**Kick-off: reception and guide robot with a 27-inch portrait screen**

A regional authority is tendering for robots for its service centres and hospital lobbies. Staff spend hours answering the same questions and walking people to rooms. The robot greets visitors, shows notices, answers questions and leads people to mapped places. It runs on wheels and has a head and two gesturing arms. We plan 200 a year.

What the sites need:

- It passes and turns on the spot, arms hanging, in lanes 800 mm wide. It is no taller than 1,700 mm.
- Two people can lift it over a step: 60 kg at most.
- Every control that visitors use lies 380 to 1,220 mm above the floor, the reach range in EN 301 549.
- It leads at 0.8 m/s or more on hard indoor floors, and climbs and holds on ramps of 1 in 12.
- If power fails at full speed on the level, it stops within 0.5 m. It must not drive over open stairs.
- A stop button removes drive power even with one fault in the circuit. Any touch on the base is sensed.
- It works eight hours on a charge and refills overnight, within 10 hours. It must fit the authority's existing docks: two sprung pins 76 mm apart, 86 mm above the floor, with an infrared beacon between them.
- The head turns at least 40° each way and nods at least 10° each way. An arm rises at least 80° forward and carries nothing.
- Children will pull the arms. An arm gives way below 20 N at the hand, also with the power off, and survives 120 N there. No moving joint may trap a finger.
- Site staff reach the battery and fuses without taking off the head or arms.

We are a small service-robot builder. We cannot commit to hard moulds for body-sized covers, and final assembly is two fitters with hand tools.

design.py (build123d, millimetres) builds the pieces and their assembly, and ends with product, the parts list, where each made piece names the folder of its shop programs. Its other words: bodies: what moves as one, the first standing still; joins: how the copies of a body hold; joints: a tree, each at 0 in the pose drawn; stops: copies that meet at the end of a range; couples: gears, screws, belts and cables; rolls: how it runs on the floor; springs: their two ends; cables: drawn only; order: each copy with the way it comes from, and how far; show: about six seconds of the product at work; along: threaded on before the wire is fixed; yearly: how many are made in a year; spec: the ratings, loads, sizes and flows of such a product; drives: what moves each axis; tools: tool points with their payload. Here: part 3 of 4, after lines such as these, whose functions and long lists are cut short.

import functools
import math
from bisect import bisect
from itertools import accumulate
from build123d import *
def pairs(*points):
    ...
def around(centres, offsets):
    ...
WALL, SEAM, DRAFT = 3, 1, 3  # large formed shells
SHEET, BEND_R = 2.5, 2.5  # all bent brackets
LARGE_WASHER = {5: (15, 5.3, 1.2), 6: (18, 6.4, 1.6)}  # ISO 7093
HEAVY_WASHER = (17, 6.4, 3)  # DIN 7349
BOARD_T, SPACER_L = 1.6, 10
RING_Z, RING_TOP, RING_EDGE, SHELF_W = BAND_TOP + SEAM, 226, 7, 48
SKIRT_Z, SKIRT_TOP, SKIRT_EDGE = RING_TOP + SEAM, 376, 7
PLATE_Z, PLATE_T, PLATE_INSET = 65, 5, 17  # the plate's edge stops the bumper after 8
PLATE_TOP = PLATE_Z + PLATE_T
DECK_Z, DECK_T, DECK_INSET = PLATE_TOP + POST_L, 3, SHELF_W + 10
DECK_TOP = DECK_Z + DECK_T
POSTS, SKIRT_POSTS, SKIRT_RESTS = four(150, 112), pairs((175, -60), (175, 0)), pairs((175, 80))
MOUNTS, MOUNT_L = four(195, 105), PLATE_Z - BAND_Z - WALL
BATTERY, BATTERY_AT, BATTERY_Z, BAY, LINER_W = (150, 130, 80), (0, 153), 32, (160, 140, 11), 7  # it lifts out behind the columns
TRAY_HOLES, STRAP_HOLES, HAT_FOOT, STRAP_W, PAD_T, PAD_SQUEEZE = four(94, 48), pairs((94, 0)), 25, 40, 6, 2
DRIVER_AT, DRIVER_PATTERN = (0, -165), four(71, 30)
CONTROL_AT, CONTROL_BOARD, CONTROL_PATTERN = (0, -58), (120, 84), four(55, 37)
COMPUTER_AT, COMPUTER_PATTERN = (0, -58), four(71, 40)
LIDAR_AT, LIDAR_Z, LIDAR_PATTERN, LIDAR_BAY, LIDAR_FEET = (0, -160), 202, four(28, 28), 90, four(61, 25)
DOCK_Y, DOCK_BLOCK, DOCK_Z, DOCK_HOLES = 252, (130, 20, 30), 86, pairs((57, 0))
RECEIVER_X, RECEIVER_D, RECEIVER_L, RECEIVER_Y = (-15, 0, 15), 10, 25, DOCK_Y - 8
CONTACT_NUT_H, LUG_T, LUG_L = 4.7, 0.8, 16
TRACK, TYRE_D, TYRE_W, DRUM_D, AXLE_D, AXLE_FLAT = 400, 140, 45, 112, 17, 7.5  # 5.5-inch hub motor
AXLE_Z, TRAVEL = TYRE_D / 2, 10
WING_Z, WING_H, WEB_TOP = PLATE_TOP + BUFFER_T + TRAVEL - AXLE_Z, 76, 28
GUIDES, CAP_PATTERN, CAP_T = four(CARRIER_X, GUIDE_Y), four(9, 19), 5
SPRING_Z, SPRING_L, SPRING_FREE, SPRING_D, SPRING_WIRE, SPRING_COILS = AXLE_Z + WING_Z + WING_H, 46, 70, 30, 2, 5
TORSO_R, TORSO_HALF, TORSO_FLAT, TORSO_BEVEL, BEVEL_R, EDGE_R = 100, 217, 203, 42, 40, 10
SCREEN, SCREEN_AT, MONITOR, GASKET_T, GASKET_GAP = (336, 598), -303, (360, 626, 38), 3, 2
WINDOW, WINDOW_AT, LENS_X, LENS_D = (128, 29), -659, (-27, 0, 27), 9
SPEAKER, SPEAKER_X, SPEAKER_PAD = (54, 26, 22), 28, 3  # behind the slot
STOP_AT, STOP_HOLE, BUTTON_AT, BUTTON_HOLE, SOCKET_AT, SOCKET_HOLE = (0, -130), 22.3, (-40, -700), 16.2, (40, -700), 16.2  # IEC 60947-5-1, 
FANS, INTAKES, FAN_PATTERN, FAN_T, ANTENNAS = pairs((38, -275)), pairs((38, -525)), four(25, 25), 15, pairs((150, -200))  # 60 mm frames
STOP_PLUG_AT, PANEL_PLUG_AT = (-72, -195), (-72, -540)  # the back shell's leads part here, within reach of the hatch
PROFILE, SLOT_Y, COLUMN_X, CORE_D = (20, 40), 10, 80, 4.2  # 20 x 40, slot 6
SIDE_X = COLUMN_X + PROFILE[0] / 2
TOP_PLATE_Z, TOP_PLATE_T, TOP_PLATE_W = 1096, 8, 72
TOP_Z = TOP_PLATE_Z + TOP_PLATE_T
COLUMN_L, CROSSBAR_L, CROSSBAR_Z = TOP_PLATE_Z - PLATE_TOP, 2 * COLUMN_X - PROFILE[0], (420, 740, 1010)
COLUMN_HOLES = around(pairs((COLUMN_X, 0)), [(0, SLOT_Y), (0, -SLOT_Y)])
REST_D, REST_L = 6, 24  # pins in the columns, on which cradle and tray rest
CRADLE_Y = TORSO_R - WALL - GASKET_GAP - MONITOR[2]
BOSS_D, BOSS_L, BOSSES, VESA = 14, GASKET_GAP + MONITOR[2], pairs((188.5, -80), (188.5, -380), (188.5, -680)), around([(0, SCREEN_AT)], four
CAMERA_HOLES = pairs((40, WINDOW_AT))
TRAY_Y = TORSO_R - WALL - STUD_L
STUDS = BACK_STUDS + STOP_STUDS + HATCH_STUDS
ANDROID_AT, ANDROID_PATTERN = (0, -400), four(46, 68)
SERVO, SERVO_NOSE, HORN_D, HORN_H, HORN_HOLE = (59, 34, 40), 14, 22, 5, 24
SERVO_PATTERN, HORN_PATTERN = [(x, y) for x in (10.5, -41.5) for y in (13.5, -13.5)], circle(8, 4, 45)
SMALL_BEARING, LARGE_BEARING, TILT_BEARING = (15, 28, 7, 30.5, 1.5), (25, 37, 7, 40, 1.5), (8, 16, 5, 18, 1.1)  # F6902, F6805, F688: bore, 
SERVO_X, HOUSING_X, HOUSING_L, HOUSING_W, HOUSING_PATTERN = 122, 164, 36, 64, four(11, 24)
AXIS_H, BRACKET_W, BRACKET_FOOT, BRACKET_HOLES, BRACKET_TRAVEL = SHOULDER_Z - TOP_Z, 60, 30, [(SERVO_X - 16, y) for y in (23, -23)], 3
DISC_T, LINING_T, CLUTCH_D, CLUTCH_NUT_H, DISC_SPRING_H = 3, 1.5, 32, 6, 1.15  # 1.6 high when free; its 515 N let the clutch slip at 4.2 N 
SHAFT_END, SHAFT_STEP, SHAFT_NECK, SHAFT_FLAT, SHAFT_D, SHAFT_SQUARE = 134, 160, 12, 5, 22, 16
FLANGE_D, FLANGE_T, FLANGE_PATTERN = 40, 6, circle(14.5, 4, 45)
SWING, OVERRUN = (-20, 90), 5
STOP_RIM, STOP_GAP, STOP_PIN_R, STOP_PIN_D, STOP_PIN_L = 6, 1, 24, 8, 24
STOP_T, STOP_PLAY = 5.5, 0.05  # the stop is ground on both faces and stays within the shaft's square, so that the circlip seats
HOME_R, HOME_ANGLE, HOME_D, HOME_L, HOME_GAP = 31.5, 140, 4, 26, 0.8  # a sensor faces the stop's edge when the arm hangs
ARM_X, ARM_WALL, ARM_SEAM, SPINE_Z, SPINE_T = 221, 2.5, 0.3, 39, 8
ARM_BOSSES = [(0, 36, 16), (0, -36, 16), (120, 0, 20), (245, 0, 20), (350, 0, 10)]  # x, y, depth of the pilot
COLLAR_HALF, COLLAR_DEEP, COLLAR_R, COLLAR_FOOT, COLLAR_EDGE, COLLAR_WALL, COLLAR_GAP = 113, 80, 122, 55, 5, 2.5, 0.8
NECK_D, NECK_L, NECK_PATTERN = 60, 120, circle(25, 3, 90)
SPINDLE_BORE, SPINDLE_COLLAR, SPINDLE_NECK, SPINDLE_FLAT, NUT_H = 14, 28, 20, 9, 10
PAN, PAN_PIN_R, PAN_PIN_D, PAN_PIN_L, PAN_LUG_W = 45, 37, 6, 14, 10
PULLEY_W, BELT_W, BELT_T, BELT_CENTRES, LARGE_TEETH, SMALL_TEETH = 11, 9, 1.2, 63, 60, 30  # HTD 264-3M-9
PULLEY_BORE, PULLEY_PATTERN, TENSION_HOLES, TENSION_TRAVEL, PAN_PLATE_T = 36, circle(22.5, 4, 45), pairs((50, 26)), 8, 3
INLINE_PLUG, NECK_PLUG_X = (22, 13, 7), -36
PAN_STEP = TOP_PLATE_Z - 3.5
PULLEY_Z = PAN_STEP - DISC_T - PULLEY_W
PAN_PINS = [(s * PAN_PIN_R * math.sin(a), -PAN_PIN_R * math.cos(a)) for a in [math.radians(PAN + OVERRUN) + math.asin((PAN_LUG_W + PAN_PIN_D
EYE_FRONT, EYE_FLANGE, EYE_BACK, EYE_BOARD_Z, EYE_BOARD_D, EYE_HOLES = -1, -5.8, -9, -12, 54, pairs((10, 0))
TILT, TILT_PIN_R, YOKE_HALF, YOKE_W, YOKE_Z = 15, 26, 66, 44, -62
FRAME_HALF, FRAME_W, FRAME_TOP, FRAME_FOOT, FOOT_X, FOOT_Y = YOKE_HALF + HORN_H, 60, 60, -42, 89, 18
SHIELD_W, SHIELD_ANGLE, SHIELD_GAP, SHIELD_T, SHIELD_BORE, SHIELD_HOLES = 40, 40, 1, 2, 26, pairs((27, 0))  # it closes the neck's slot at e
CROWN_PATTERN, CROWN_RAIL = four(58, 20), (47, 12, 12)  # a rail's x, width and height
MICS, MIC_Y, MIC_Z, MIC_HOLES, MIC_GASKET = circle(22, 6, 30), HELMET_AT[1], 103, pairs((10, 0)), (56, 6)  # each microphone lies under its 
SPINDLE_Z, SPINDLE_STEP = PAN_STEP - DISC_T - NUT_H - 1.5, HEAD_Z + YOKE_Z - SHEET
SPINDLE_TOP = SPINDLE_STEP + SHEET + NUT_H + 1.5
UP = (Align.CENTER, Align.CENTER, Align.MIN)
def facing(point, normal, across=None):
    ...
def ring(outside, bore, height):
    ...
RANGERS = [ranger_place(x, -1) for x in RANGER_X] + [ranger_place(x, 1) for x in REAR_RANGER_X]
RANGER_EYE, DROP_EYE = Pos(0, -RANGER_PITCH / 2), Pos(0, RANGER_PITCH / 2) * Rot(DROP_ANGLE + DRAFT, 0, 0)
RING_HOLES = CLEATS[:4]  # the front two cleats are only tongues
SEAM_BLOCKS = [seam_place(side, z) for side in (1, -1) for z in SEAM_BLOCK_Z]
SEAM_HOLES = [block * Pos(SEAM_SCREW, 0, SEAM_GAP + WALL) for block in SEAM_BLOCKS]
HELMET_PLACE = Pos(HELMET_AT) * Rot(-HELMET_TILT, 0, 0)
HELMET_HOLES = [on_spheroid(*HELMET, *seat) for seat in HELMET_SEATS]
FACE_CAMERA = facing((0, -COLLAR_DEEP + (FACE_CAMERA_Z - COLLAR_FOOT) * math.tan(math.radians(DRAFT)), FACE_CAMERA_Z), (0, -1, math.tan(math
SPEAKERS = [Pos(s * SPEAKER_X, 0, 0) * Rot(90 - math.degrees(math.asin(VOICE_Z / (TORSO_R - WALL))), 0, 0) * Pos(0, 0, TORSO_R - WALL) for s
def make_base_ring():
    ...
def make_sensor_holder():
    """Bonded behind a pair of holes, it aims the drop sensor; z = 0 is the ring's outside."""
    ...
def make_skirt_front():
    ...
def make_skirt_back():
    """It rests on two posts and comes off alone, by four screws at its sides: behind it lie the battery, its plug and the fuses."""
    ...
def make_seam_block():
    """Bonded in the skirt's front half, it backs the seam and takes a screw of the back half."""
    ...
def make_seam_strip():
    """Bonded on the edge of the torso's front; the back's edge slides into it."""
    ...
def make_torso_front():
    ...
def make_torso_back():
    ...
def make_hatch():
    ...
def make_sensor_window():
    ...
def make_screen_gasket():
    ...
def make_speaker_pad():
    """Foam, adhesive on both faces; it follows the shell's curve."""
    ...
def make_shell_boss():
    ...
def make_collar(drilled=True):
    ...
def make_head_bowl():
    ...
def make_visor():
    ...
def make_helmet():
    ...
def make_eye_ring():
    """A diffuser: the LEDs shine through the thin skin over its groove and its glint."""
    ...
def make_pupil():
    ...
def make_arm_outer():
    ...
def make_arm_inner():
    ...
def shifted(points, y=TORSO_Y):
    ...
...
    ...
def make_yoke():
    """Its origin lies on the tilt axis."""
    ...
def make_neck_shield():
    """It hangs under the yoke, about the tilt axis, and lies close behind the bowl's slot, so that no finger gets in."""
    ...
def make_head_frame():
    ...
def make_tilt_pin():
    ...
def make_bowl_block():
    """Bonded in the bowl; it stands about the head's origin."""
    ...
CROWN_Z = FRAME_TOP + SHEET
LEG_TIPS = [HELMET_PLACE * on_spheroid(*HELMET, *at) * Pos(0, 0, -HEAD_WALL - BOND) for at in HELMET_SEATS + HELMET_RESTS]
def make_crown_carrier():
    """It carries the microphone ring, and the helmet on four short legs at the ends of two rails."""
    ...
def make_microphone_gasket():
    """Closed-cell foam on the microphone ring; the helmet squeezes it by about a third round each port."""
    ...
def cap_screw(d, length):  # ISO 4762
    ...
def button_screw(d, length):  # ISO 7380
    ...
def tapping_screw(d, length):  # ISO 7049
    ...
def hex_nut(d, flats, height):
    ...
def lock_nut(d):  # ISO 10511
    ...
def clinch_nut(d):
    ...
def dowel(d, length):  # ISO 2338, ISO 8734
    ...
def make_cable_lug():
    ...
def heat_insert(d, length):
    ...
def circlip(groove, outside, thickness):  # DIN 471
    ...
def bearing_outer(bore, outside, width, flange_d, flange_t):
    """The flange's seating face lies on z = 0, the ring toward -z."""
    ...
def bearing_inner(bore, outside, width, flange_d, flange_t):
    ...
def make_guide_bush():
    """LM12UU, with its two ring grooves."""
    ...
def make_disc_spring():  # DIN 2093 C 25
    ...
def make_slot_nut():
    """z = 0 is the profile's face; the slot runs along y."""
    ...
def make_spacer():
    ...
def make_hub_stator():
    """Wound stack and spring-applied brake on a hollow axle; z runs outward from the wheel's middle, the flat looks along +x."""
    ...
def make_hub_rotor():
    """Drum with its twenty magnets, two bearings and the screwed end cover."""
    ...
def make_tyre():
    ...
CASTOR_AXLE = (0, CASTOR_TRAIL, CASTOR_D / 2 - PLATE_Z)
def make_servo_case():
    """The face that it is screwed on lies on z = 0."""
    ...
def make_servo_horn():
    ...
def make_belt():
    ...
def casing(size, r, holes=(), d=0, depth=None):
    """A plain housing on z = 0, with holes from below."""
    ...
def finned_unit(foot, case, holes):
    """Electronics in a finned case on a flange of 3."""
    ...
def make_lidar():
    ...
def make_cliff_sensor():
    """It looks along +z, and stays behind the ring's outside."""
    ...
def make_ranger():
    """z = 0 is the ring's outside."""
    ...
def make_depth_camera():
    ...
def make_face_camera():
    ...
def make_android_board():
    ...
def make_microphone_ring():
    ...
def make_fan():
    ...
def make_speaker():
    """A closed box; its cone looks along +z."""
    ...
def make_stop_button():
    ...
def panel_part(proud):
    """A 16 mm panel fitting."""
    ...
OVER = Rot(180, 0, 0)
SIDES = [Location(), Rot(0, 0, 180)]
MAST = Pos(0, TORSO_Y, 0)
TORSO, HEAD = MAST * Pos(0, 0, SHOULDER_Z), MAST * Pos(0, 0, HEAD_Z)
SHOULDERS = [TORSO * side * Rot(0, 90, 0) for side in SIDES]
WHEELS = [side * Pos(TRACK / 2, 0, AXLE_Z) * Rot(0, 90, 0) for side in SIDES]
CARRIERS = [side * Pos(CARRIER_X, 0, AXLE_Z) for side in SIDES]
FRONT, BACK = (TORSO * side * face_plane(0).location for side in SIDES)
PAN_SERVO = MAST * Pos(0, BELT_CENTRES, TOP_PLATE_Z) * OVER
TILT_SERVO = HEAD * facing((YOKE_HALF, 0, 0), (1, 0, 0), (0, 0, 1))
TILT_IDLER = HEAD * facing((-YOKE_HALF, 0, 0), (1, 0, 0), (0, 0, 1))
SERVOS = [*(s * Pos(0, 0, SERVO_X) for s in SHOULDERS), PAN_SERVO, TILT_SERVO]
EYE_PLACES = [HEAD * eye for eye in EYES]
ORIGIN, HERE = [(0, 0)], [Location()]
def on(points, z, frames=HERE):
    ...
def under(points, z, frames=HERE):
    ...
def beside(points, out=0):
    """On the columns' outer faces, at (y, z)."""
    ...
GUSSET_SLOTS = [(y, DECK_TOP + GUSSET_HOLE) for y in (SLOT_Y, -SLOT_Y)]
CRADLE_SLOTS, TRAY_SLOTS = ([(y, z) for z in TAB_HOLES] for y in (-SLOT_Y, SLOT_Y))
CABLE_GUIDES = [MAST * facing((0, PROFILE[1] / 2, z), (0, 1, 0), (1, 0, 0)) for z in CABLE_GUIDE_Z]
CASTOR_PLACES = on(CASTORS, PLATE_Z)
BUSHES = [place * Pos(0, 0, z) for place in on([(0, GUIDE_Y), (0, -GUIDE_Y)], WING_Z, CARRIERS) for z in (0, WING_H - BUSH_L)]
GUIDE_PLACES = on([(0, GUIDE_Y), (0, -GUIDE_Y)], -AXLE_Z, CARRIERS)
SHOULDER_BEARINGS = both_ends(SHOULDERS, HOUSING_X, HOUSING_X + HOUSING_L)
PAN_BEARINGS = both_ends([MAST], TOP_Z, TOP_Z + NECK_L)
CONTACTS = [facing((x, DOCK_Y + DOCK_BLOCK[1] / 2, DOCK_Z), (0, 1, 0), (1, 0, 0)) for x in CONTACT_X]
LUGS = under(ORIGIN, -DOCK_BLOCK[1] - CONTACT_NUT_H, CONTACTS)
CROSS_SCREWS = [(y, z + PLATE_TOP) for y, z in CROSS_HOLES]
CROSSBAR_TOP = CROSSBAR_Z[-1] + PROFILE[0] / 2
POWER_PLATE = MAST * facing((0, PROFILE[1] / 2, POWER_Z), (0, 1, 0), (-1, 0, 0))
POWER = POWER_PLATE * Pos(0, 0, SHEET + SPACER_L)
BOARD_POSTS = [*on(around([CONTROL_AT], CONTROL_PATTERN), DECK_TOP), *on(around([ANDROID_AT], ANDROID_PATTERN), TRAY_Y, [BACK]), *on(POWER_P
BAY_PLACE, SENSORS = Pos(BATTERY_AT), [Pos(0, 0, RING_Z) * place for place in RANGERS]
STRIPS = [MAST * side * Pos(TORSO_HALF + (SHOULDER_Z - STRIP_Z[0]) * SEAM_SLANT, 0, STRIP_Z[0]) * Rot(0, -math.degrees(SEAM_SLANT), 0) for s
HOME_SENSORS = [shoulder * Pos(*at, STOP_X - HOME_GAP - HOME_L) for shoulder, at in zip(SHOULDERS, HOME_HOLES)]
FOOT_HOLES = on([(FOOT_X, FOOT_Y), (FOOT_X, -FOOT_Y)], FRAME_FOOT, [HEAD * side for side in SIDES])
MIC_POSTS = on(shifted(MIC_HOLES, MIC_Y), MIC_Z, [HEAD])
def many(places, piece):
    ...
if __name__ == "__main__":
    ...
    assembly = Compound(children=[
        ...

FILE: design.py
        *many(under(GUIDES, PLATE_Z), ring(*HEAVY_WASHER)),  # Rod washer
        *many(under(POSTS, PLATE_Z) + under(GUIDES, PLATE_Z - HEAVY_WASHER[2]) + under(SKIRT_POSTS + SKIRT_RESTS, DECK_Z) + on(POSTS + GUIDES, DECK_TOP), cap_screw(6, 16)),  # Post screw
        *many(CARRIERS, make_wheel_carrier()),  # Wheel carrier
        *many(BUSHES, make_guide_bush()),  # Guide bush
        *many(on(ORIGIN, -AXLE_FLAT - CAP_T, CARRIERS), make_axle_cap()),  # Axle cap
        *many(under(CAP_PATTERN, -AXLE_FLAT - CAP_T, CARRIERS), cap_screw(6, 16)),  # Axle screw
        *many(WHEELS, make_hub_stator()),  # Hub stator
        *many(WHEELS, make_hub_rotor()),  # Hub rotor
        *many(WHEELS, make_tyre()),  # Tyre
        *many(on(ORIGIN, SPRING_Z, GUIDE_PLACES), make_wheel_spring()),  # Wheel spring
        *many(on(ORIGIN, SPRING_Z + SPRING_L, GUIDE_PLACES), make_spring_seat()),  # Spring seat
        *many(on(ORIGIN, PLATE_TOP, GUIDE_PLACES) + on(ORIGIN, SPRING_Z + TRAVEL, GUIDE_PLACES), make_buffer()),  # Buffer
        BAY_PLACE * Pos(0, 0, PLATE_Z) * make_battery_tray(),  # Battery tray-1
        BAY_PLACE * Pos(0, 0, PLATE_Z + (PLATE_T - PAD_T) / 2) * make_battery_liner(),  # Battery liner-1
        BAY_PLACE * Pos(0, 0, BATTERY_Z) * casing(BATTERY, 6),  # Battery-1
        BAY_PLACE * Pos(0, 0, BATTERY_Z + BATTERY[2] + PAD_T - PAD_SQUEEZE) * make_battery_pad(),  # Battery pad-1
        BAY_PLACE * Pos(0, 0, PLATE_TOP) * make_battery_strap(),  # Battery strap-1
        *many(under(TRAY_HOLES, PLATE_Z - SHEET, [BAY_PLACE]) + on(STRAP_HOLES, PLATE_TOP + SHEET, [BAY_PLACE]), button_screw(5, 8)),  # Battery screw
        Pos(*DRIVER_AT, PLATE_TOP) * finned_unit((150, 97), (130, 97, 31), DRIVER_PATTERN),  # Wheel driver-1
        Pos(*COMPUTER_AT, PLATE_TOP) * finned_unit((152, 110), (130, 110, 40), COMPUTER_PATTERN),  # Navigation computer-1
        *many(on(around([DRIVER_AT], DRIVER_PATTERN) + around([COMPUTER_AT], COMPUTER_PATTERN), PLATE_TOP + 3), cap_screw(4, 8)),  # Unit screw
        *many(BOARD_POSTS, make_spacer()),  # Board spacer
        POWER_PLATE * make_power_plate(),  # Power plate-1
        POWER * make_power_board(),  # Power board-1
        Pos(*CONTROL_AT, DECK_TOP + SPACER_L) * make_controller_board(),  # Controller board-1
        BACK * Pos(*ANDROID_AT, TRAY_Y + SPACER_L) * make_android_board(),  # Android board-1
        *many(on(ORIGIN, SPACER_L + BOARD_T, BOARD_POSTS), button_screw(3, 6)),  # Board screw
        Pos(0, DOCK_Y, PLATE_TOP) * make_contact_block(),  # Contact block-1
        *many(CONTACTS, make_charging_contact()),  # Charging contact
        *many(on(ORIGIN, -CONTACT_NUT_H, LUGS) + on(ORIGIN, LUG_T, LUGS), hex_nut(5, 8, CONTACT_NUT_H)),  # Contact nut
        *many(LUGS, make_cable_lug()),  # Cable lug
        *many([facing((x, RECEIVER_Y, DOCK_Z), (0, 1, 0)) for x in RECEIVER_X], Cylinder(RECEIVER_D / 2, RECEIVER_L, align=UP)),  # Dock receiver
        *many(on(shifted(DOCK_HOLES, DOCK_Y), PLATE_TOP + DOCK_BLOCK[2]), cap_screw(4, 35)),  # Block screw
        Pos(0, 0, DECK_Z) * make_deck(),  # Deck-1
        *many(on(DECK_NUTS, DECK_TOP), clinch_nut(4)),  # Deck nut
        Pos(*LIDAR_AT, DECK_Z) * make_lidar_bracket(),  # Lidar bracket-1
        Pos(*LIDAR_AT, LIDAR_Z) * make_lidar(),  # Lidar-1
        *many(under(around([LIDAR_AT], LIDAR_PATTERN), LIDAR_Z - SHEET), button_screw(3, 8)),  # Lidar screw
        *many(under(DECK_NUTS, DECK_Z - SHEET), button_screw(4, 8)),  # Lidar bracket screw
        Pos(0, 0, RING_Z) * make_base_ring(),  # Base ring-1
        *many([place * RANGER_EYE for place in SENSORS], make_ranger()),  # Ranging module
        *many(SENSORS, make_sensor_holder()),  # Sensor holder
        *many([place * DROP_EYE for place in SENSORS], make_cliff_sensor()),  # Drop sensor
        *many(RING_HOLES, button_screw(4, 10)),  # Ring screw
        *many(SEAM_BLOCKS, make_seam_block()),  # Seam block
        *many(SEAM_HOLES, button_screw(4, 10)),  # Seam screw
        Location() * make_skirt_front(),  # Skirt front-1
        Location() * make_skirt_back(),  # Skirt back-1
        *many(on(SKIRT_POSTS, SKIRT_TOP), ring(*LARGE_WASHER[6])),  # Skirt washer
        *many(on(SKIRT_POSTS, SKIRT_TOP + LARGE_WASHER[6][2]), button_screw(6, 16)),  # Skirt screw
        *many(on(pairs((COLUMN_X, 0)), PLATE_TOP, [MAST]), make_column()),  # Column
        *many(under(COLUMN_HOLES, PLATE_Z, [MAST]) + on(COLUMN_HOLES, TOP_Z, [MAST]), cap_screw(5, 20)),  # Column screw
        *many(beside([(y, z + PLATE_TOP) for y, z in REST_HOLES], -PROFILE[0]), dowel(REST_D, REST_L)),  # Rest pin
        *many([MAST * Pos(-CROSSBAR_L / 2, 0, z) * Rot(0, 90, 0) for z in CROSSBAR_Z], make_crossbar()),  # Crossbar
        *many(beside(CROSS_SCREWS), ring(*LARGE_WASHER[5])),  # Crossbar washer
        *many(beside(CROSS_SCREWS, LARGE_WASHER[5][2]), button_screw(5, 35)),  # Crossbar screw
        *many([MAST * side * Pos(SIDE_X, 0, DECK_TOP) for side in SIDES], make_gusset()),  # Gusset
        *many(on(GUSSET_FEET, DECK_TOP + SHEET), button_screw(5, 12)),  # Gusset screw
        *many(under(GUSSET_FEET, DECK_Z), lock_nut(5)),  # Gusset nut
        *many(beside(GUSSET_SLOTS) + beside(CRADLE_SLOTS) + beside(TRAY_SLOTS) + on(pairs((COLUMN_X, 0)), 0, CABLE_GUIDES) + on(POWER_SLOTS, 0, [POWER_PLATE]), make_slot_nut()),  # Slot nut
        *many(beside(GUSSET_SLOTS, SHEET) + beside(CRADLE_SLOTS, SHEET) + beside(TRAY_SLOTS, SHEET) + on(pairs((COLUMN_X, 0)), SHEET, CABLE_GUIDES) + on(POWER_SLOTS, SHEET, [POWER_PLATE]), button_screw(5, 8)),  # Slot screw
        *many(CABLE_GUIDES, make_cable_guide()),  # Cable guide
        FRONT * Pos(0, 0, CRADLE_Y) * make_screen_cradle(),  # Screen cradle-1
        FRONT * Pos(0, SCREEN_AT, CRADLE_Y) * casing(MONITOR, 4, [(x, y - SCREEN_AT) for x, y in VESA], 4, 9),  # Touchscreen-1
        FRONT * Pos(0, SCREEN_AT, CRADLE_Y + MONITOR[2]) * make_screen_gasket(),  # Screen gasket-1
        *many(under(VESA, CRADLE_Y - SHEET, [FRONT]), cap_screw(4, 10)),  # Screen screw
        FRONT * Pos(0, WINDOW_AT, CRADLE_Y) * make_depth_camera(),  # Depth camera-1
        FRONT * Pos(0, WINDOW_AT, CRADLE_Y + BOSS_L) * make_sensor_window(),  # Sensor window-1
        *many(under(CAMERA_HOLES, CRADLE_Y - SHEET, [FRONT]), button_screw(3, 8)),  # Camera screw
        TORSO * make_torso_front(),  # Torso front-1

        *many(STRIPS, make_seam_strip()),  # Seam strip
        *many(under(BOSSES, CRADLE_Y, [FRONT]), make_shell_boss()),  # Shell boss
        *many(under(BOSSES, CRADLE_Y, [FRONT]), heat_insert(4, 8)),  # Boss insert
        *many(under(BOSSES, CRADLE_Y - SHEET, [FRONT]), cap_screw(4, 10)),  # Front screw
        *many([TORSO * place for place in SPEAKERS], make_speaker_pad()),  # Speaker pad
        *many([TORSO * place * Pos(0, 0, -SPEAKER_PAD - SPEAKER[2]) for place in SPEAKERS], make_speaker()),  # Speaker
        BACK * Pos(0, 0, TRAY_Y) * make_electronics_tray(),  # Electronics tray-1
        *many(under(around([ANDROID_AT], ANDROID_PATTERN), TRAY_Y - SHEET, [BACK]), clinch_nut(3)),  # Tray nut
        *many(on(STUDS, TRAY_Y, [BACK]), make_tray_stud()),  # Tray post
        *many(under(STUDS, TRAY_Y - SHEET, [BACK]), cap_screw(4, 10)),  # Tray post screw
        BACK * Pos(*STOP_PLUG_AT, TRAY_Y) * casing(INLINE_PLUG, 1),  # Stop plug-1
        BACK * Pos(*PANEL_PLUG_AT, TRAY_Y) * casing(INLINE_PLUG, 1),  # Panel plug-1
        TORSO * SIDES[1] * make_torso_back(),  # Torso back-1
        BACK * Pos(0, 0, TORSO_R - WALL) * make_hatch(),  # Hatch-1
        *many(on(STUDS, TORSO_R, [BACK]), button_screw(4, 10)),  # Back screw
        *many(under(FANS, TORSO_R - WALL, [BACK]), make_fan()),  # Fan
        *many(on(around(FANS, FAN_PATTERN), TORSO_R, [BACK]), button_screw(4, 25)),  # Fan screw
        *many(under(around(FANS, FAN_PATTERN), TORSO_R - WALL - FAN_T, [BACK]), lock_nut(4)),  # Fan nut
        *many(under(ANTENNAS, TORSO_R - WALL, [BACK]), casing((16, 80, 1), 2)),  # Antenna
        BACK * Pos(*STOP_AT, TORSO_R) * make_stop_button(),  # Stop button-1
        BACK * Pos(*BUTTON_AT, TORSO_R) * panel_part(2.5),  # Power button-1
        BACK * Pos(*SOCKET_AT, TORSO_R) * panel_part(6),  # Charge socket-1
        *many(under([STOP_AT], TORSO_R - WALL, [BACK]), hex_nut(22, 27, 5)),  # Stop button nut
        *many(under([BUTTON_AT, SOCKET_AT], TORSO_R - WALL, [BACK]), hex_nut(16, 19, 3)),  # Panel nut
        MAST * Pos(0, 0, TOP_PLATE_Z) * make_shoulder_plate(),  # Shoulder plate-1
        *many(SERVOS, make_servo_case()),  # Servo
        *many(SERVOS, make_servo_horn()),  # Servo horn
        *many(on(SERVO_PATTERN, SHEET, [*SERVOS[:2], TILT_SERVO]), button_screw(3, 8)),  # Servo screw
        MAST * Pos(0, 0, TOP_PLATE_Z) * make_pan_servo_plate(),  # Pan servo plate-1
        *many(on(SERVO_PATTERN, PAN_PLATE_T, [PAN_SERVO]), button_screw(3, 8)),  # Pan servo screw
        *many(under(TENSION_HOLES, TOP_PLATE_Z - PAN_PLATE_T, [MAST]), cap_screw(5, 10)),  # Tension screw
        *many(on(HORN_PATTERN, HORN_H + SHEET, [*SERVOS[:2], TILT_SERVO]), button_screw(3, 6)),  # Horn screw
        *many(SERVOS[:2], make_servo_bracket()),  # Servo bracket
        *many(on(BRACKET_HOLES, TOP_Z + SHEET, [MAST * side for side in SIDES]), cap_screw(4, 10)),  # Bracket screw
        *many(on(ORIGIN, HOUSING_X, SHOULDERS), make_shoulder_housing()),  # Shoulder housing
        *many(under(HOUSING_HOLES + NECK_PATTERN, TOP_PLATE_Z, [MAST]), button_screw(4, 16)),  # Housing screw
        *many(SHOULDER_BEARINGS, bearing_outer(*SMALL_BEARING)),  # Shoulder bearing outer
        *many(SHOULDER_BEARINGS, bearing_inner(*SMALL_BEARING)),  # Shoulder bearing inner
        *many(on([(-STOP_PIN_R, 0)], STOP_X + STOP_T - STOP_PIN_L, SHOULDERS), dowel(STOP_PIN_D, STOP_PIN_L)),  # Shoulder stop pin
        *many(HOME_SENSORS, Cylinder(HOME_D / 2, HOME_L, align=UP)),  # Home sensor
        *many(SHOULDERS, make_shoulder_shaft()),  # Shoulder shaft
        *many(on(ORIGIN, CLIP_X, SHOULDERS), circlip(14.3, 17.9, 1)),  # Shoulder circlip
        *many([SHOULDERS[0] * Pos(0, 0, STOP_X), SHOULDERS[1] * Pos(0, 0, STOP_X + STOP_T) * OVER], make_shoulder_stop()),  # Shoulder stop
        *many(on(ORIGIN, COLLAR_X, SHOULDERS), make_stop_spacer()),  # Stop spacer
        *many([s * Pos(0, 0, z) for s in SHOULDERS for z in (CLUTCH_X + DISC_T, CLUTCH_X - LINING_T)], ring(CLUTCH_D, SHAFT_NECK + 0.2, LINING_T)),  # Friction washer
        *many(on(ORIGIN, CLUTCH_X, SHOULDERS), make_clutch_disc()),  # Clutch disc
        *many([s * Pos(0, 0, z) for s in SHOULDERS for z in (SHAFT_STEP - DISC_T, PRESSURE_X)], make_pressure_plate()),  # Pressure plate
        *many(on(ORIGIN, PRESSURE_X - DISC_SPRING_H, SHOULDERS), make_disc_spring()),  # Disc spring
        *many([s * Pos(0, 0, PRESSURE_X - DISC_SPRING_H - n * CLUTCH_NUT_H) for s in SHOULDERS for n in (1, 2)], hex_nut(SHAFT_NECK, 18, CLUTCH_NUT_H)),  # Clutch nut
        *many(on(ORIGIN, HORN_H, SERVOS[:2]), make_clutch_dog()),  # Clutch dog
        *many(on(ORIGIN, FLANGE_X, SHOULDERS), make_arm_spine()),  # Arm spine
        *many(on(FLANGE_PATTERN, FLANGE_X + SPINE_T, SHOULDERS), cap_screw(4, 14)),  # Spine screw
        *many(on(ORIGIN, ARM_X, SHOULDERS), make_arm_inner()),  # Arm inner half
        *many(on(ORIGIN, ARM_X, SHOULDERS), make_arm_outer()),  # Arm outer half
        *many(under([at[:2] for at in ARM_BOSSES], FLANGE_X - ARM_WALL, SHOULDERS), tapping_screw(2.9, 19)),  # Arm screw
        MAST * Pos(0, 0, TOP_Z) * make_neck_housing(),  # Neck housing-1
        *many(PAN_BEARINGS, bearing_outer(*LARGE_BEARING)),  # Pan bearing outer
        *many(PAN_BEARINGS, bearing_inner(*LARGE_BEARING)),  # Pan bearing inner
        MAST * make_neck_spindle(),  # Neck spindle-1
        MAST * Pos(0, 0, PAN_CLIP_Z) * circlip(23.9, 28.9, 1.2),  # Spindle circlip-1
        MAST * Pos(0, 0, PAN_STEP - DISC_T) * make_pan_stop(),  # Pan stop-1
        *many(on(PAN_PINS, PAN_STEP - DISC_T, [MAST]), dowel(PAN_PIN_D, PAN_PIN_L)),  # Neck stop pin
        MAST * Pos(0, 0, PULLEY_Z) * make_pan_pulley(),  # Pan pulley-1
        *many(under(PULLEY_PATTERN, PULLEY_Z, [MAST]), cap_screw(3, 14)),  # Pan pulley screw
        MAST * Pos(0, BELT_CENTRES, PULLEY_Z) * make_servo_pulley(),  # Servo pulley-1
        *many(on(HORN_PATTERN, HORN_H + PINION_L, [PAN_SERVO]), cap_screw(3, 16)),  # Pulley screw
        MAST * Pos(0, 0, PULLEY_Z + 1.5) * make_belt(),  # Belt-1
        *many([MAST * Pos(0, 0, z) for z in (PAN_STEP - DISC_T - NUT_H, SPINDLE_STEP + SHEET)], hex_nut(SPINDLE_NECK, 30, NUT_H)),  # Spindle nut
        MAST * Pos(NECK_PLUG_X, 0, CROSSBAR_TOP) * casing(INLINE_PLUG, 1),  # Neck plug-1
        TORSO * make_collar(),  # Collar-1
        *many(on(NECK_PATTERN, TOP_Z + NECK_L + COLLAR_WALL, [MAST]), button_screw(4, 10)),  # Collar screw
        TORSO * FACE_CAMERA * make_face_camera(),  # Face camera-1
        HEAD * make_yoke(),  # Yoke-1
        HEAD * make_neck_shield(),  # Neck shield-1
        *many(under(SHIELD_HOLES, YOKE_Z - SHEET - WALL, [HEAD]), button_screw(3, 6)),  # Shield screw
        TILT_IDLER * bearing_outer(*TILT_BEARING),  # Tilt bearing outer-1
        TILT_IDLER * bearing_inner(*TILT_BEARING),  # Tilt bearing inner-1
        TILT_IDLER * Pos(0, 0, -HORN_H) * make_tilt_pin(),  # Tilt pin-1
        TILT_IDLER * Pos(0, 0, -HORN_H - SHEET) * OVER * button_screw(4, 10),  # Tilt pin screw-1
        HEAD * make_head_frame(),  # Head frame-1
        *many(under(CROWN_PATTERN, FRAME_TOP, [HEAD]), clinch_nut(3)),  # Crown nut
        TILT_IDLER * Pos(-TILT_PIN_R, 0, -SHEET) * OVER * cap_screw(5, 10),  # Tilt stop screw-1
        TILT_IDLER * Pos(-TILT_PIN_R, 0, 0) * lock_nut(5),  # Tilt stop nut-1
        HEAD * make_head_bowl(),  # Head bowl-1
        *many([HEAD * side for side in SIDES], make_bowl_block()),  # Bowl block
        *many(FOOT_HOLES + MIC_POSTS + [HEAD * tip for tip in LEG_TIPS[:2]], heat_insert(3, 5)),  # Head insert
        *many(on(ORIGIN, SHEET, FOOT_HOLES) + [HEAD * HELMET_PLACE * hole for hole in HELMET_HOLES], button_screw(3, 8)),  # Head screw
        HEAD * make_visor(),  # Visor-1
        *many(EYE_PLACES, make_eye_ring()),  # Eye ring
        *many(on(ORIGIN, EYE_FRONT - WALL, EYE_PLACES), make_pupil()),  # Pupil
        *many(on(ORIGIN, EYE_BOARD_Z - BOARD_T, EYE_PLACES), make_eye_board()),  # Eye board
        *many(under(EYE_HOLES, EYE_BOARD_Z - BOARD_T, EYE_PLACES), tapping_screw(2.2, 6.5)),  # Eye screw
        HEAD * make_crown_carrier(),  # Crown carrier-1
        HEAD * Pos(0, MIC_Y, MIC_Z) * make_microphone_ring(),  # Microphone ring-1
        HEAD * Pos(0, MIC_Y, MIC_Z + BOARD_T) * make_microphone_gasket(),  # Microphone gasket-1
        *many(on(CROWN_PATTERN, CROWN_Z + WALL, [HEAD]) + on(ORIGIN, BOARD_T, MIC_POSTS), button_screw(3, 8)),  # Crown screw
        HEAD * HELMET_PLACE * make_helmet(),  # Helmet-1
    ])


# ---- The product
PITCH = {3: 0.5, 4: 0.7, 5: 0.8, 6: 1}


def nos(name, last, first=1):
    return [f"{name}-{k}" for k in range(first, last + 1)]


def one(k, *names):
    return [f"{name}-{k}" for name in names]


def share(name, each, k):
    """The k-th set of so many copies."""
    return nos(name, each * k, each * (k - 1) + 1)


def tapped(d, points, start, end):
    return [{"male": False, "d": d, "pitch": PITCH[d], "from": [x, y, start], "to": [x, y, end]} for x, y in points]


def fine_thread(d, start, end, pitch=1):
    return {"male": True, "d": d, "pitch": pitch, "from": [0, 0, start], "to": [0, 0, end]}


def made(material, finish, *names, **more):
    return {name: {"folder": name.lower().replace(" ", "_"), "material": material, "finish": finish, **more} for name in names}


def bought(what, *names, **more):
    return {name: {"bought": what, **more} for name in names}


def unit(what, name, grams, finish, material="ABS", **more):
    return bought(what, name, grams=grams, finish=finish, material=material, **more)


HUB_MOTOR = "5.5-inch brushless hub motor 24 V 150 W, 5 N m, with 1024-line encoder, spring-applied brake of 3 N m and tyre"
CASTOR, BUS_SERVO = "50 mm swivel castor, nylon wheel with a polyurethane tread", "RS-485 bus servo 12 V, 300:1 metal gears, 12-bit absolute encoder, 9 N m stall"
WHITE, DARK, STEEL = "white paint", "black plastic", "steel"
PIECES = {
    **made("ABS", "#9aa4ae paint", "Bumper band"),
    **made("ABS", WHITE, "Base ring", "Skirt front", "Skirt back", "Torso front", "Torso back", "Hatch", "Collar", "Head bowl", "Helmet", "Arm inner half", "Arm outer half"),
    **made("ABS", "white plastic", "Shell boss", "Seam block", "Seam strip", "Ring cleat"), **made("ABS", DARK, "Contact block", "Sensor holder"),
    **made("acrylic", "#26222f plastic", "Visor", "Pupil", "Sensor window"),
    **made("PA12", "#c4d4ee plastic", "Eye ring"), **made("PA12", "#d8d6cf plastic", "Bowl block", "Crown carrier", "Pan pulley", "Servo pulley"), **made("PA12", "white plastic", "Neck shield"),
    **made("mild steel S235", "zinc steel", "Base plate", "Deck", "Power plate", "Axle cap", "Battery tray", "Battery strap", "Lidar bracket", "Gusset", "Screen cradle", "Servo bracket", "Pan servo plate"),
    **made("structural steel S355", "zinc steel", "Shoulder stop", "Clutch dog", "Yoke"),
    **made("stainless steel 304", "stainless steel", "Pressure plate", "Clutch disc", "Pan stop"),
    **made("aluminium 6061-T6", "aluminium", "Post", "Tray post", "Wheel carrier", "Shoulder plate", "Shoulder housing", "Neck housing", "Arm spine"),
    **made("aluminium 6063-T6", "aluminium", "Column", "Crossbar"), **made("aluminium 5052-H32", "aluminium", "Electronics tray", "Cable guide", "Head frame"),
    **made("hardened shaft steel", STEEL, "Guide rod"), **made("stainless steel 303", "stainless steel", "Tilt pin", "Stop spacer"),
    **made("alloy steel 42CrMo4", "blackened steel", "Shoulder shaft", threads=[fine_thread(SHAFT_NECK, SHAFT_END, SHAFT_END + SHAFT_THREAD)]),
    **made("aluminium 7075-T6", "aluminium", "Neck spindle", threads=[fine_thread(SPINDLE_NECK, SPINDLE_Z, SPINDLE_Z + SPINDLE_THREAD), fine_thread(SPINDLE_NECK, SPINDLE_TOP, SPINDLE_TOP - SPINDLE_THREAD)]),
    **made("spring steel", STEEL, "Wheel spring"), **made("PA6", "white plastic", "Spring seat"), **made("brass C360", "nickel", "Charging contact"),
    **made("rubber", "black rubber", "Buffer"), **made("foam", "black foam", "Battery pad", "Battery liner", "Screen gasket", "Speaker pad", "Microphone gasket"),
    **made("FR4", "green plastic", "Power board", "Controller board"), **made("FR4", "white plastic", "Eye board"),
    **unit(HUB_MOTOR, "Hub stator", 1400, "copper", STEEL), **unit(HUB_MOTOR, "Hub rotor", 950, "dark grey paint", "aluminium"), **unit(HUB_MOTOR, "Tyre", 300, "black rubber", "rubber"),
    **unit(CASTOR, "Castor plate", 75, "zinc steel", STEEL), **unit(CASTOR, "Castor fork", 85, "zinc steel", STEEL), **unit(CASTOR, "Castor wheel", 45, "grey plastic", "PA6"),
    **unit(BUS_SERVO, "Servo", 150, DARK, "aluminium", threads=tapped(3, SERVO_PATTERN, 0, -7)), **unit(BUS_SERVO, "Servo horn", 15, STEEL, STEEL, threads=tapped(3, HORN_PATTERN, HORN_H, 0.1)),
    **unit("lithium-ion battery pack 7S5P 25.2 V 25 Ah, 21700 cells, with protection board and thermistor", "Battery", 3000, "#2a5db0 plastic"),
    **unit("two-channel hub motor driver 24 V, 15 A a channel, 30 A peak, two brake outputs, CAN", "Wheel driver", 430, "dark grey paint", "aluminium"),
    **unit("fanless navigation computer 12 V 12 W", "Navigation computer", 700, "dark grey paint", "aluminium"),
    **unit("Android computer board 12 V 6 W, 4 GB, with heat sink and audio amplifier", "Android board", 150, "#1d4f8c plastic", "FR4"),
    **unit("27-inch open-frame capacitive touch monitor 1920 x 1080, 12 V 22 W, VESA 100", "Touchscreen", 5600, "#434a57 plastic", STEEL, threads=tapped(4, [(x, y - SCREEN_AT) for x, y in VESA], 0, 9)),
    **unit("time-of-flight lidar 5 V 2 W, 905 nm, 25 m", "Lidar", 190, DARK, threads=tapped(3, LIDAR_PATTERN, 0, 7)),
    **unit("USB depth camera 5 V 2 W", "Depth camera", 110, "#9a98a8 plastic", threads=tapped(3, [(x, 0) for x, _ in CAMERA_HOLES], 0, 7)),
    **unit("USB face camera module 5 V, 2 megapixels", "Face camera", 3, DARK), **unit("USB ring of six microphones 5 V", "Microphone ring", 15, "#1d4f8c plastic", "FR4"),
    **unit("ultrasonic ranging module 5 V, RS-485", "Ranging module", 4, "#70747a plastic"), **unit("infrared laser drop sensor 5 V, class 1, 6 mm barrel, reach 300", "Drop sensor", 5, "#70747a plastic"),
    **unit("infrared dock receiver 5 V", "Dock receiver", 4, DARK), **unit("roller lever microswitch, 6 mm of overtravel", "Bumper switch", 8, DARK),
    **unit("inductive proximity sensor 5 V, 4 mm barrel, reach 1.2", "Home sensor", 3, "stainless steel", STEEL),
    **unit("fan 60 x 15, 12 V 1 W", "Fan", 35, DARK), **unit("four-way latching plug and socket on an adhesive mount", "Neck plug", 3, DARK),
    **unit("four-way latching plug and socket on an adhesive mount", "Stop plug", 3, DARK), **unit("six-way latching plug and socket, 5 A, on an adhesive mount", "Panel plug", 4, DARK),
    **unit("loudspeaker in a closed box, 4 ohm 5 W", "Speaker", 35, DARK), **unit("adhesive Wi-Fi antenna", "Antenna", 2, DARK),
    **unit("22 mm latching emergency stop button, two normally closed contacts", "Stop button", 40, "#c8201c plastic", threads=[fine_thread(22, 0, -14)]),
    **unit("panel nut M22 x 1", "Stop button nut", 2, DARK, threads=[{**fine_thread(22, 0, 5), "male": False}]), **unit("panel nut M16 x 1", "Panel nut", 3, "nickel", "brass", threads=[{**fine_thread(16, 0, 3), "male": False}]),
    **unit("16 mm latching push button switch 36 V 5 A", "Power button", 15, "stainless steel", STEEL, threads=[fine_thread(16, 0, -12)]),
    **unit("GX16 three-pin charge socket 30 V 5 A", "Charge socket", 18, "nickel", "brass", threads=[fine_thread(16, 0, -12)]),
    **unit("rubber mount 20 x 40, M6 female both ends", "Rubber mount", 22, "black rubber", "rubber", threads=tapped(6, ORIGIN, 0, 9) + tapped(6, ORIGIN, MOUNT_L, MOUNT_L - 9)),
    **unit("linear ball bushing LM12UU, 12 x 21 x 30", "Guide bush", 42, STEEL, "bearing steel 100Cr6"), **unit("toothed belt HTD 264-3M-9", "Belt", 6, "black rubber", "rubber"),
    **unit("large washer ISO 7093 5", "Crossbar washer", 1.5, "zinc steel", STEEL), **bought("large washer ISO 7093 6", "Band washer", "Skirt washer", grams=2.8, finish="zinc steel", material=STEEL),
    **unit("heavy washer DIN 7349 6", "Rod washer", 4.6, "zinc steel", STEEL),
    **unit("hardened dowel pin ISO 8734 8 x 24", "Shoulder stop pin", 9.4, STEEL, "bearing steel 100Cr6"), **unit("crimp ring terminal M5", "Cable lug", 1, "tin", "copper"),
    **unit("friction washer 32 x 12.2 x 1.5", "Friction washer", 2, "#6b4a2b plastic", "phenolic laminate"),
    **unit("disc spring DIN 2093 C 25", "Disc spring", 2, "blackened steel", "spring steel"),
    **unit("circlip DIN 471 15", "Shoulder circlip", 0.7, "blackened steel", "spring steel", flexible=True), **unit("circlip DIN 471 25", "Spindle circlip", 2, "blackened steel", "spring steel", flexible=True),
    **unit("spring-ball slot nut M5, slot 6", "Slot nut", 2, "zinc steel", STEEL, threads=tapped(5, ORIGIN, -0.5, -5.2)),
    **unit("hexagon spacer M3 x 10, male and female", "Board spacer", 2, "brass", "brass", threads=[fine_thread(3, 0, -5, 0.5), *tapped(3, ORIGIN, SPACER_L, SPACER_L - 7)]),
    **bought("flanged ball bearing F6902-2RS", "Shoulder bearing outer", "Shoulder bearing inner", finish=STEEL, material=STEEL),
    **bought("flanged ball bearing F6805-2RS", "Pan bearing outer", "Pan bearing inner", finish=STEEL, material=STEEL),
    **bought("flanged ball bearing F688-2RS", "Tilt bearing outer", "Tilt bearing inner", finish=STEEL, material=STEEL),
    **bought("ISO7380 M3x6", "Board screw", "Horn screw", "Shield screw"), **bought("ISO7380 M3x8", "Lidar screw", "Camera screw", "Servo screw", "Pan servo screw", "Head screw", "Crown screw"),
    **bought("ISO4762 M3x14", "Pan pulley screw"), **bought("ISO4762 M3x16", "Switch screw", "Pulley screw"),
    **bought("ISO7380 M4x8", "Lidar bracket screw"), **bought("ISO4762 M4x14", "Spine screw"), **bought("ISO7380 M4x10", "Ring screw", "Seam screw", "Back screw", "Collar screw", "Tilt pin screw"),
    **bought("ISO7380 M4x16", "Housing screw"), **bought("ISO7380 M4x25", "Fan screw"), **bought("ISO4762 M4x8", "Unit screw"), **bought("ISO4762 M4x10", "Screen screw", "Front screw", "Tray post screw", "Bracket screw"),
    **bought("ISO4762 M4x35", "Block screw"), **bought("ISO7380 M5x8", "Castor screw", "Battery screw", "Slot screw"), **bought("ISO7380 M5x12", "Gusset screw"),
    **bought("ISO7380 M5x35", "Crossbar screw"), **bought("ISO4762 M5x10", "Tension screw", "Tilt stop screw"), **bought("ISO4762 M5x20", "Column screw"),
    **bought("ISO4762 M6x12", "Mount screw"), **bought("ISO4762 M6x16", "Post screw", "Axle screw"), **bought("ISO7380 M6x12", "Band screw"), **bought("ISO7380 M6x16", "Skirt screw"),
    **bought("TAPPING 2.9x19", "Arm screw"), **bought("TAPPING 2.2x6.5", "Eye screw"),
    **bought("ISO4032 M5", "Contact nut"), **bought("ISO4035 M12x1", "Clutch nut"), **bought("ISO4035 M20x1", "Spindle nut"),
    **bought("ISO10511 M4", "Fan nut"), **bought("ISO7040 M5", "Gusset nut", "Tilt stop nut"), **bought("CLINCH M3", "Tray nut", "Crown nut"), **bought("CLINCH M4", "Deck nut"),
    **bought("ISO2338 6x14", "Neck stop pin"), **bought("ISO2338 6x24", "Rest pin"), **bought("INSERT M3x5", "Head insert"), **bought("INSERT M4x8", "Boss insert", "Cover insert"),
}

HANDS = {1: "left", 2: "right"}
X, Y, Z = Vector(1, 0, 0), Vector(0, 1, 0), Vector(0, 0, 1)
OUTWARD = {1: X, 2: -X}
AHEAD, ASTERN = (Plane(face).z_dir for face in (FRONT, BACK))
BODIES = {"frame": ["Base plate-1"], "pan drive": ["Servo horn-3", "Servo pulley-1", *nos("Pulley screw", 4)],
          "neck": [*one(1, "Neck spindle", "Spindle circlip", "Pan stop", "Pan pulley", "Yoke", "Neck shield", "Tilt bearing outer", "Tilt stop screw", "Tilt stop nut"), *nos("Shield screw", 2),
                   *nos("Pan bearing inner", 2), *nos("Spindle nut", 2), *nos("Pan pulley screw", 4), "Servo-4", *share("Servo screw", 4, 3)],
          "head": [*one(1, "Tilt bearing inner", "Tilt pin", "Tilt pin screw", "Head frame", "Head bowl", "Visor", "Crown carrier", "Microphone ring", "Microphone gasket", "Helmet"), "Servo horn-4", *share("Horn screw", 4, 3),
                   *nos("Head insert", 8), *nos("Head screw", 6), *nos("Crown screw", 6), *nos("Crown nut", 4), *nos("Eye screw", 4), *(c for k in HANDS for c in one(k, "Bowl block", "Eye ring", "Pupil", "Eye board"))]}
JOINTS = [{"name": "pan", "type": "hinge", "on": "frame", "moves": "neck", "at": (MAST * Pos(0, 0, TOP_Z + NECK_L)).position, "axis": Z, "range": [-PAN, PAN]},
          {"name": "pan servo", "type": "hinge", "on": "frame", "moves": "pan drive", "at": PAN_SERVO.position, "axis": Z},
          {"name": "tilt", "type": "hinge", "on": "neck", "moves": "head", "at": HEAD.position, "axis": X, "range": [-TILT, TILT]}]
for k, hand in HANDS.items():
    BODIES[f"{hand} carrier"] = [*one(k, "Wheel carrier", "Axle cap", "Hub stator"), *share("Guide bush", 4, k), *share("Axle screw", 4, k)]
    BODIES[f"{hand} wheel"] = one(k, "Hub rotor", "Tyre")
    BODIES[f"{hand} arm"] = [*one(k, "Shoulder shaft", "Shoulder circlip", "Shoulder stop", "Stop spacer", "Clutch disc", "Disc spring", "Clutch dog", "Servo horn", "Arm spine", "Arm inner half", "Arm outer half"),
                             *(c for name, each in (("Shoulder bearing inner", 2), ("Friction washer", 2), ("Pressure plate", 2), ("Clutch nut", 2), ("Horn screw", 4), ("Spine screw", 4), ("Arm screw", 5)) for c in share(name, each, k))]
    JOINTS += [{"name": f"{hand} springing", "type": "slide", "on": "frame", "moves": f"{hand} carrier", "at": (GUIDE_PLACES[2 * k - 2] * Pos(0, 0, AXLE_Z + WING_Z)).position, "axis": Z, "range": [-TRAVEL, TRAVEL]},
               {"name": f"{hand} wheel", "type": "hinge", "on": f"{hand} carrier", "moves": f"{hand} wheel", "at": WHEELS[k - 1].position, "axis": X},
               {"name": f"{hand} shoulder", "type": "hinge", "on": "frame", "moves": f"{hand} arm", "at": (SHOULDERS[k - 1] * Pos(0, 0, HOUSING_X + HOUSING_L)).position, "axis": -X, "range": list(SWING)}]
for k, place in enumerate(CASTOR_PLACES, 1):
    BODIES[f"castor fork {k}"], BODIES[f"castor wheel {k}"] = one(k, "Castor fork"), one(k, "Castor wheel")
    JOINTS += [{"name": f"castor swivel {k}", "type": "hinge", "on": "frame", "moves": f"castor fork {k}", "at": place.position, "axis": Z},
               {"name": f"castor roll {k}", "type": "hinge", "on": f"castor fork {k}", "moves": f"castor wheel {k}", "at": (place * Pos(CASTOR_AXLE)).position, "axis": X}]

JOINS = [
    *([boss, "Torso front-1", "glue"] for boss in nos("Shell boss", 6)), *([f"Boss insert-{k}", f"Shell boss-{k}", "press"] for k in range(1, 7)),
    *([copy, "Base ring-1", "glue"] for copy in nos("Ranging module", 8) + nos("Sensor holder", 8)), *([*one(k, "Drop sensor", "Sensor holder"), "glue"] for k in range(1, 9)),
    *([cleat, "Bumper band-1", "glue"] for cleat in nos("Ring cleat", 6)), *([block, "Skirt front-1", "glue"] for block in nos("Seam block", 4)),
    *([*pair, "press"] for pair in zip(nos("Cover insert", 8), nos("Ring cleat", 4) + nos("Seam block", 4))), *([eye, "Contact block-1", "glue"] for eye in nos("Dock receiver", 3)),
    ["Battery liner-1", "Base plate-1", "glue"], ["Microphone gasket-1", "Microphone ring-1", "glue"], *([copy, "Electronics tray-1", "glue"] for copy in one(1, "Stop plug", "Panel plug")),
    ["Battery pad-1", "Battery strap-1", "glue"], ["Screen gasket-1", "Touchscreen-1", "glue"], ["Sensor window-1", "Depth camera-1", "glue"], ["Face camera-1", "Collar-1", "glue"], ["Visor-1", "Head bowl-1", "glue"],
    *([f"Buffer-{k + 4}", f"Spring seat-{k}", "glue"] for k in range(1, 5)), *([f"Buffer-{k}", "Base plate-1", "glue"] for k in range(1, 5)),
    *([pin, "Shoulder plate-1", "press"] for pin in nos("Neck stop pin", 2)), ["Tilt bearing outer-1", "Yoke-1", "press"], ["Neck plug-1", "Crossbar-3", "glue"],
    *([nut, f"{host}-1", "press"] for name, count, host in (("Deck nut", 4, "Deck"), ("Tray nut", 4, "Electronics tray"), ("Crown nut", 4, "Head frame")) for nut in nos(name, count)),
    *([insert, "Crown carrier-1", "press"] for insert in nos("Head insert", 8, 5)),
]
for k in HANDS:
    JOINS += [[f"Antenna-{k}", "Torso back-1", "glue"], [f"Bowl block-{k}", "Head bowl-1", "glue"], [f"Eye ring-{k}", "Visor-1", "glue"], [*one(k, "Pupil", "Eye ring"), "glue"],
              [*one(k, "Hub stator", "Axle cap"), "clamp"], [f"Pan bearing outer-{k}", "Neck housing-1", "press"], [*one(k, "Shoulder stop pin", "Shoulder housing"), "press"],
              [f"Shoulder bearing inner-{2 * k}", f"Shoulder shaft-{k}", "glue"], [*one(k, "Home sensor", "Shoulder housing"), "glue"], *([bush, f"Wheel carrier-{k}", "glue"] for bush in share("Guide bush", 4, k)),
              [f"Seam strip-{k}", "Torso front-1", "glue"], [f"Speaker pad-{k}", "Torso front-1", "glue"], [*one(k, "Speaker", "Speaker pad"), "glue"]]
    for name, each, host in (("Rest pin", 2, "Column"), ("Shoulder bearing outer", 2, "Shoulder housing"), ("Head insert", 2, "Bowl block")):
        JOINS += [[copy, f"{host}-{k}", "press"] for copy in share(name, each, k)]


def put(copies, way=None, travel=60):
    copies = [copies] if isinstance(copies, str) else copies
    return {"put": copies} if way is None else {"put": copies, "path": way} if isinstance(way, list) else {"put": copies, "from": way, "travel": travel}


def group(name, way, travel, *steps):
    return [{"group": name, "steps": list(steps)}, put("@" + name, way, travel)]


def from_sides(name, each, before=0):
    """Screws that come from both sides, the left ones first."""
    return [put(nos(name, before + each * k, before + each * (k - 1) + 1), OUTWARD[k], 45) for k in HANDS]


def axis_of(place):
    return Plane(place).z_dir


def wheel_steps(k):
    bushes = share("Guide bush", 4, k)
    return group(f"{HANDS[k]} wheel unit", Z, 200, put(f"Wheel carrier-{k}"), put(bushes[::2], -Z, 35), put(bushes[1::2], Z, 35),
                 put(one(k, "Hub stator", "Hub rotor", "Tyre"), -Z, 100), put(f"Axle cap-{k}", -Z), put(share("Axle screw", 4, k), -Z, 30))


def shoulder_steps(k):
    out, hand = OUTWARD[k], HANDS[k]
    bearing = lambda n: one(n, "Shoulder bearing outer", "Shoulder bearing inner")
    stack = [f"Shoulder circlip-{k}", *one(2 * k - 1, "Pressure plate", "Friction washer"), f"Clutch disc-{k}", *one(2 * k, "Friction washer", "Pressure plate"), f"Disc spring-{k}", *share("Clutch nut", 2, k)]
    # The whole arm, with its bearings and clutch, is built and set on the bench, and goes on with four screws.
    return [
        *group(f"{hand} arm", [Z * 10, out * 150], 0, put(f"Shoulder shaft-{k}"), put(f"Arm spine-{k}", out), put(share("Spine screw", 4, k), out, 20), put(f"Arm inner half-{k}", -out, 170),
               put(f"Arm outer half-{k}", out), put(share("Arm screw", 5, k), -out), put(f"Shoulder stop-{k}", -out, 90), put(f"Stop spacer-{k}", -out, 90),
               *group(f"{hand} shoulder housing", -out, 90, put(f"Shoulder housing-{k}"), put(bearing(2 * k - 1), -out, 15), put(bearing(2 * k), out, 15),
                      put(one(k, "Shoulder stop pin", "Home sensor"), out, 30)),
               *(put(copy, -out, 35) for copy in stack)),
        put(share("Housing screw", 4, k), -Z, 25),
        *group(f"{hand} shoulder drive", [-out * 6, Z * 90], 0, put(f"Servo bracket-{k}"), put(one(k, "Servo", "Servo horn"), -out), put(share("Servo screw", 4, k), out, 20),
               put(f"Clutch dog-{k}", out, 30), put(share("Horn screw", 4, k), out, 40)),
        put(share("Bracket screw", 2, k), Z, 20)]


def eye_steps(k):
    out = axis_of(EYE_PLACES[k - 1])
    return group(f"{HANDS[k]} eye", -out, 25, put(f"Eye ring-{k}"), put(f"Pupil-{k}", out, 15), put(f"Eye board-{k}", -out, 15), put(share("Eye screw", 2, k), -out, 15))


# Every screw and nut that turns metal into metal and has no lock nut takes medium thread-locking compound, which is no join here
ORDER = [
    put("Base plate-1"), put("Battery liner-1", Z, 15),
    *(put(one(k, "Castor plate", "Castor fork", "Castor wheel"), -Z) for k in range(1, 5)), put(nos("Castor screw", 16), -Z, 70),
    put(nos("Rubber mount", 4), -Z), put(nos("Mount screw", 4), Z), put(nos("Post", 4), Z), put(nos("Post screw", 4), -Z), put(nos("Buffer", 4), Z, 15),
    # The rods go in through the carriers, and are tightened with these down on their buffers.
    *wheel_steps(1), *wheel_steps(2), put(nos("Guide rod", 4), Z, 110), put(nos("Rod washer", 4), -Z, 20), put(nos("Post screw", 8, 5), -Z), put(nos("Wheel spring", 4), Z, 110),
    *(step for k in range(1, 5) for step in group(f"spring seat {k}", Z, 100, put(f"Spring seat-{k}"), put(f"Buffer-{k + 4}", -Z, 10))),
    put("Battery tray-1", -Z), put(nos("Battery screw", 4), -Z), put(one(1, "Wheel driver", "Navigation computer"), Z), put(nos("Unit screw", 8), Z),
    put(nos("Column", 2), Z), put(nos("Column screw", 4), -Z), put(nos("Bumper switch", 4), Z), put(nos("Switch screw", 8), Z),
    *group("dock", Z, 60, put("Contact block-1"), put(nos("Charging contact", 2), Y), put(nos("Contact nut", 2), -Y, 20),
           put(nos("Cable lug", 2), -Y, 20), put(nos("Contact nut", 4, 3), -Y, 20), put(nos("Dock receiver", 3), Y)), put(nos("Block screw", 2), Z),
    *group("band", -Z, 140, put("Bumper band-1"), put(nos("Ring cleat", 6), Z, 30), *(put(f"Cover insert-{k}", axis_of(place), 15) for k, place in enumerate(RING_HOLES, 1))),
    put(nos("Band washer", 4), -Z, 20), put(nos("Band screw", 4), -Z, 20),
    *group("deck", Z, 950, put("Deck-1"), put(nos("Deck nut", 4), Z, 10),
           *group("lidar", -Z, 60, put("Lidar bracket-1"), put("Lidar-1", Z), put(nos("Lidar screw", 4), -Z, 20)), put(nos("Lidar bracket screw", 4), -Z, 30),
           put(nos("Post", 10, 5), Z), put(nos("Post screw", 14, 9), -Z, 30), put(nos("Board spacer", 4), Z), put("Controller board-1", Z), put(nos("Board screw", 4), Z)),
    put(nos("Post screw", 22, 15), Z), put(nos("Slot nut", 30), Z, 880), put(nos("Gusset", 2), Z), put(nos("Gusset screw", 4), Z), put(nos("Gusset nut", 4), -Z, 15), *from_sides("Slot screw", 2),
    *from_sides("Rest pin", 2), put(nos("Crossbar", 3), -Y), *from_sides("Crossbar washer", 6), *from_sides("Crossbar screw", 6), put("Neck plug-1", Z),

    *group("ring", Z, 1020, put("Base ring-1"), *(put(one(k, "Ranging module", "Sensor holder"), -axis_of(place), 15) for k, place in enumerate(RANGERS, 1)),
           *(put(f"Drop sensor-{k}", -axis_of(place * DROP_EYE), 30) for k, place in enumerate(RANGERS, 1))),
    *(put(f"Ring screw-{k}", axis_of(place), 20) for k, place in enumerate(RING_HOLES, 1)),
    put([*nos("Cable guide", 3), "Power plate-1"], Y), put(nos("Slot screw", 30, 21), Y), put(nos("Board spacer", 14, 9), Y), put("Power board-1", Y), put(nos("Board screw", 14, 9), Y),
    *group("screen", AHEAD, 150, put("Screen cradle-1"), put("Touchscreen-1", AHEAD), put(nos("Screen screw", 4), -AHEAD, 20), put("Screen gasket-1", AHEAD),
           put("Depth camera-1", AHEAD), put(nos("Camera screw", 2), -AHEAD, 20), put("Sensor window-1", AHEAD),
           *(step for k in range(1, 7) for step in group(f"boss {k}", AHEAD, 50, put(f"Shell boss-{k}"), put(f"Boss insert-{k}", -AHEAD, 20))), put(nos("Front screw", 6), -AHEAD, 20)),
    *from_sides("Slot screw", 4, 4),
    *group("shoulder plate", Z, 80, put("Shoulder plate-1"), put(nos("Neck stop pin", 2), Z, 15),
           *group("neck", Z, 60, put("Neck housing-1"), put(one(1, "Pan bearing outer", "Pan bearing inner"), -Z, 15), put(one(2, "Pan bearing outer", "Pan bearing inner"), Z, 15),
                  put("Neck spindle-1", Z, 170), put("Spindle circlip-1", -Z, 40)),
           put(nos("Housing screw", 11, 9), -Z, 40), put("Pan stop-1", -Z, 40), put("Spindle nut-1", -Z, 30), put("Pan pulley-1", -Z, 40), put(nos("Pan pulley screw", 4), -Z, 30),
           *group("pan servo", -Z, 70, put("Pan servo plate-1"), put(one(3, "Servo", "Servo horn"), Z), put(nos("Pan servo screw", 4), -Z, 30), put("Servo pulley-1", -Z, 30), put(nos("Pulley screw", 4), -Z, 30)),
           put(nos("Tension screw", 2), -Z, 30), {"put": ["Belt-1"], "in_place": "wound"}),  # the endless belt is looped over the flanges with the servo slid in
    put(nos("Column screw", 8, 5), Z), *shoulder_steps(1), *shoulder_steps(2),
    *group("tray", ASTERN, 150, put("Electronics tray-1"), put(nos("Tray nut", 4), -ASTERN, 10), put(nos("Tray post", 12), ASTERN), put(nos("Tray post screw", 12), -ASTERN, 20),
           put(share("Board spacer", 4, 2), ASTERN), put(one(1, "Android board", "Stop plug", "Panel plug"), ASTERN), put(share("Board screw", 4, 2), ASTERN)), *from_sides("Slot screw", 4, 12),
    *group("collar", Z, 160, put("Collar-1"), put("Face camera-1", [Y * 8, -Z * 40])), put(nos("Collar screw", 3), Z, 70),
    *group("head", Z, 120, put("Head bowl-1"), put(nos("Bowl block", 2), Z, 110), put(nos("Head insert", 4), Z, 15),
           *group("face", [Y * 20, Z * 90], 0, put("Visor-1"), *eye_steps(1), *eye_steps(2)),
           *group("nodding frame", Z, 110, put("Yoke-1"), put("Neck shield-1", -Z, 20), put(nos("Shield screw", 2), -Z, 20), put(one(4, "Servo", "Servo horn"), -X, 30), put(share("Servo screw", 4, 3), X, 20), put(one(1, "Tilt bearing outer", "Tilt bearing inner"), X, 15),
                  put("Tilt pin-1", X, 20), *group("head frame", Z, 90, put("Head frame-1"), put(nos("Crown nut", 4), -Z, 10)), put(share("Horn screw", 4, 3), X, 20),
                  put(one(1, "Tilt pin screw", "Tilt stop screw"), -X, 20), put("Tilt stop nut-1", X, 15)),
           put(nos("Head screw", 4), Z, 100)),
    put("Spindle nut-2", Z, 120),
    *group("crown", Z, 70, put("Crown carrier-1"), put(nos("Head insert", 6, 5), Z, 15), *(put(f"Head insert-{k}", axis_of(tip), 15) for k, tip in enumerate(LEG_TIPS[:2], 7)),
           put("Microphone ring-1", Z), put(nos("Crown screw", 6, 5), Z, 15), put("Microphone gasket-1", Z, 15)), put(nos("Crown screw", 4), Z),
    put("Helmet-1", axis_of(HELMET_PLACE), 140), *(put(f"Head screw-{k}", axis_of(tip), 15) for k, tip in enumerate(LEG_TIPS[:2], 5)),
    *group("skirt front", -Y, 340, put("Skirt front-1"), *(step for k, place in enumerate(SEAM_BLOCKS, 1) for step in group(
        f"seam block {k}", -axis_of(place), 20, put(f"Seam block-{k}"), put(f"Cover insert-{k + 4}", axis_of(place), 15)))), put(nos("Skirt washer", 4), Z, 20), put(nos("Skirt screw", 4), Z, 25),
    # The front is bonded to its bosses in place, shimmed to collar and skirt; after that it comes off by the bosses' screws.
    *group("front", -Y, 200, put("Torso front-1"), put(nos("Seam strip", 2), Y, 20),
           *(put(copy, -axis_of(place), 40) for k, place in enumerate(SPEAKERS, 1) for copy in one(k, "Speaker pad", "Speaker"))),
    *group("back", Y, 200, put("Torso back-1"), put(nos("Antenna", 2), -ASTERN, 120), put(one(1, "Stop button", "Power button", "Charge socket"), ASTERN),
           put(["Stop button nut-1", *nos("Panel nut", 2)], -ASTERN, 120)), put(nos("Back screw", 8), ASTERN, 20),
    *group("hatch", ASTERN, 60, put("Hatch-1"), put(nos("Fan", 2), -ASTERN), put(nos("Fan screw", 8), ASTERN, 30), put(nos("Fan nut", 8), -ASTERN, 15)), put(nos("Back screw", 12, 9), ASTERN, 20),
    put("Battery-1", [Z * 200, Y * 220]), *group("strap", [Z * 160, Y * 180], 0, put("Battery strap-1"), put("Battery pad-1", -Z)), put(nos("Battery screw", 6, 5), [Z * 170, Y * 200]),
    put("Skirt back-1", Y, 320), *(put(f"Seam screw-{k}", axis_of(place), 20) for k, place in enumerate(SEAM_HOLES, 1)),
]
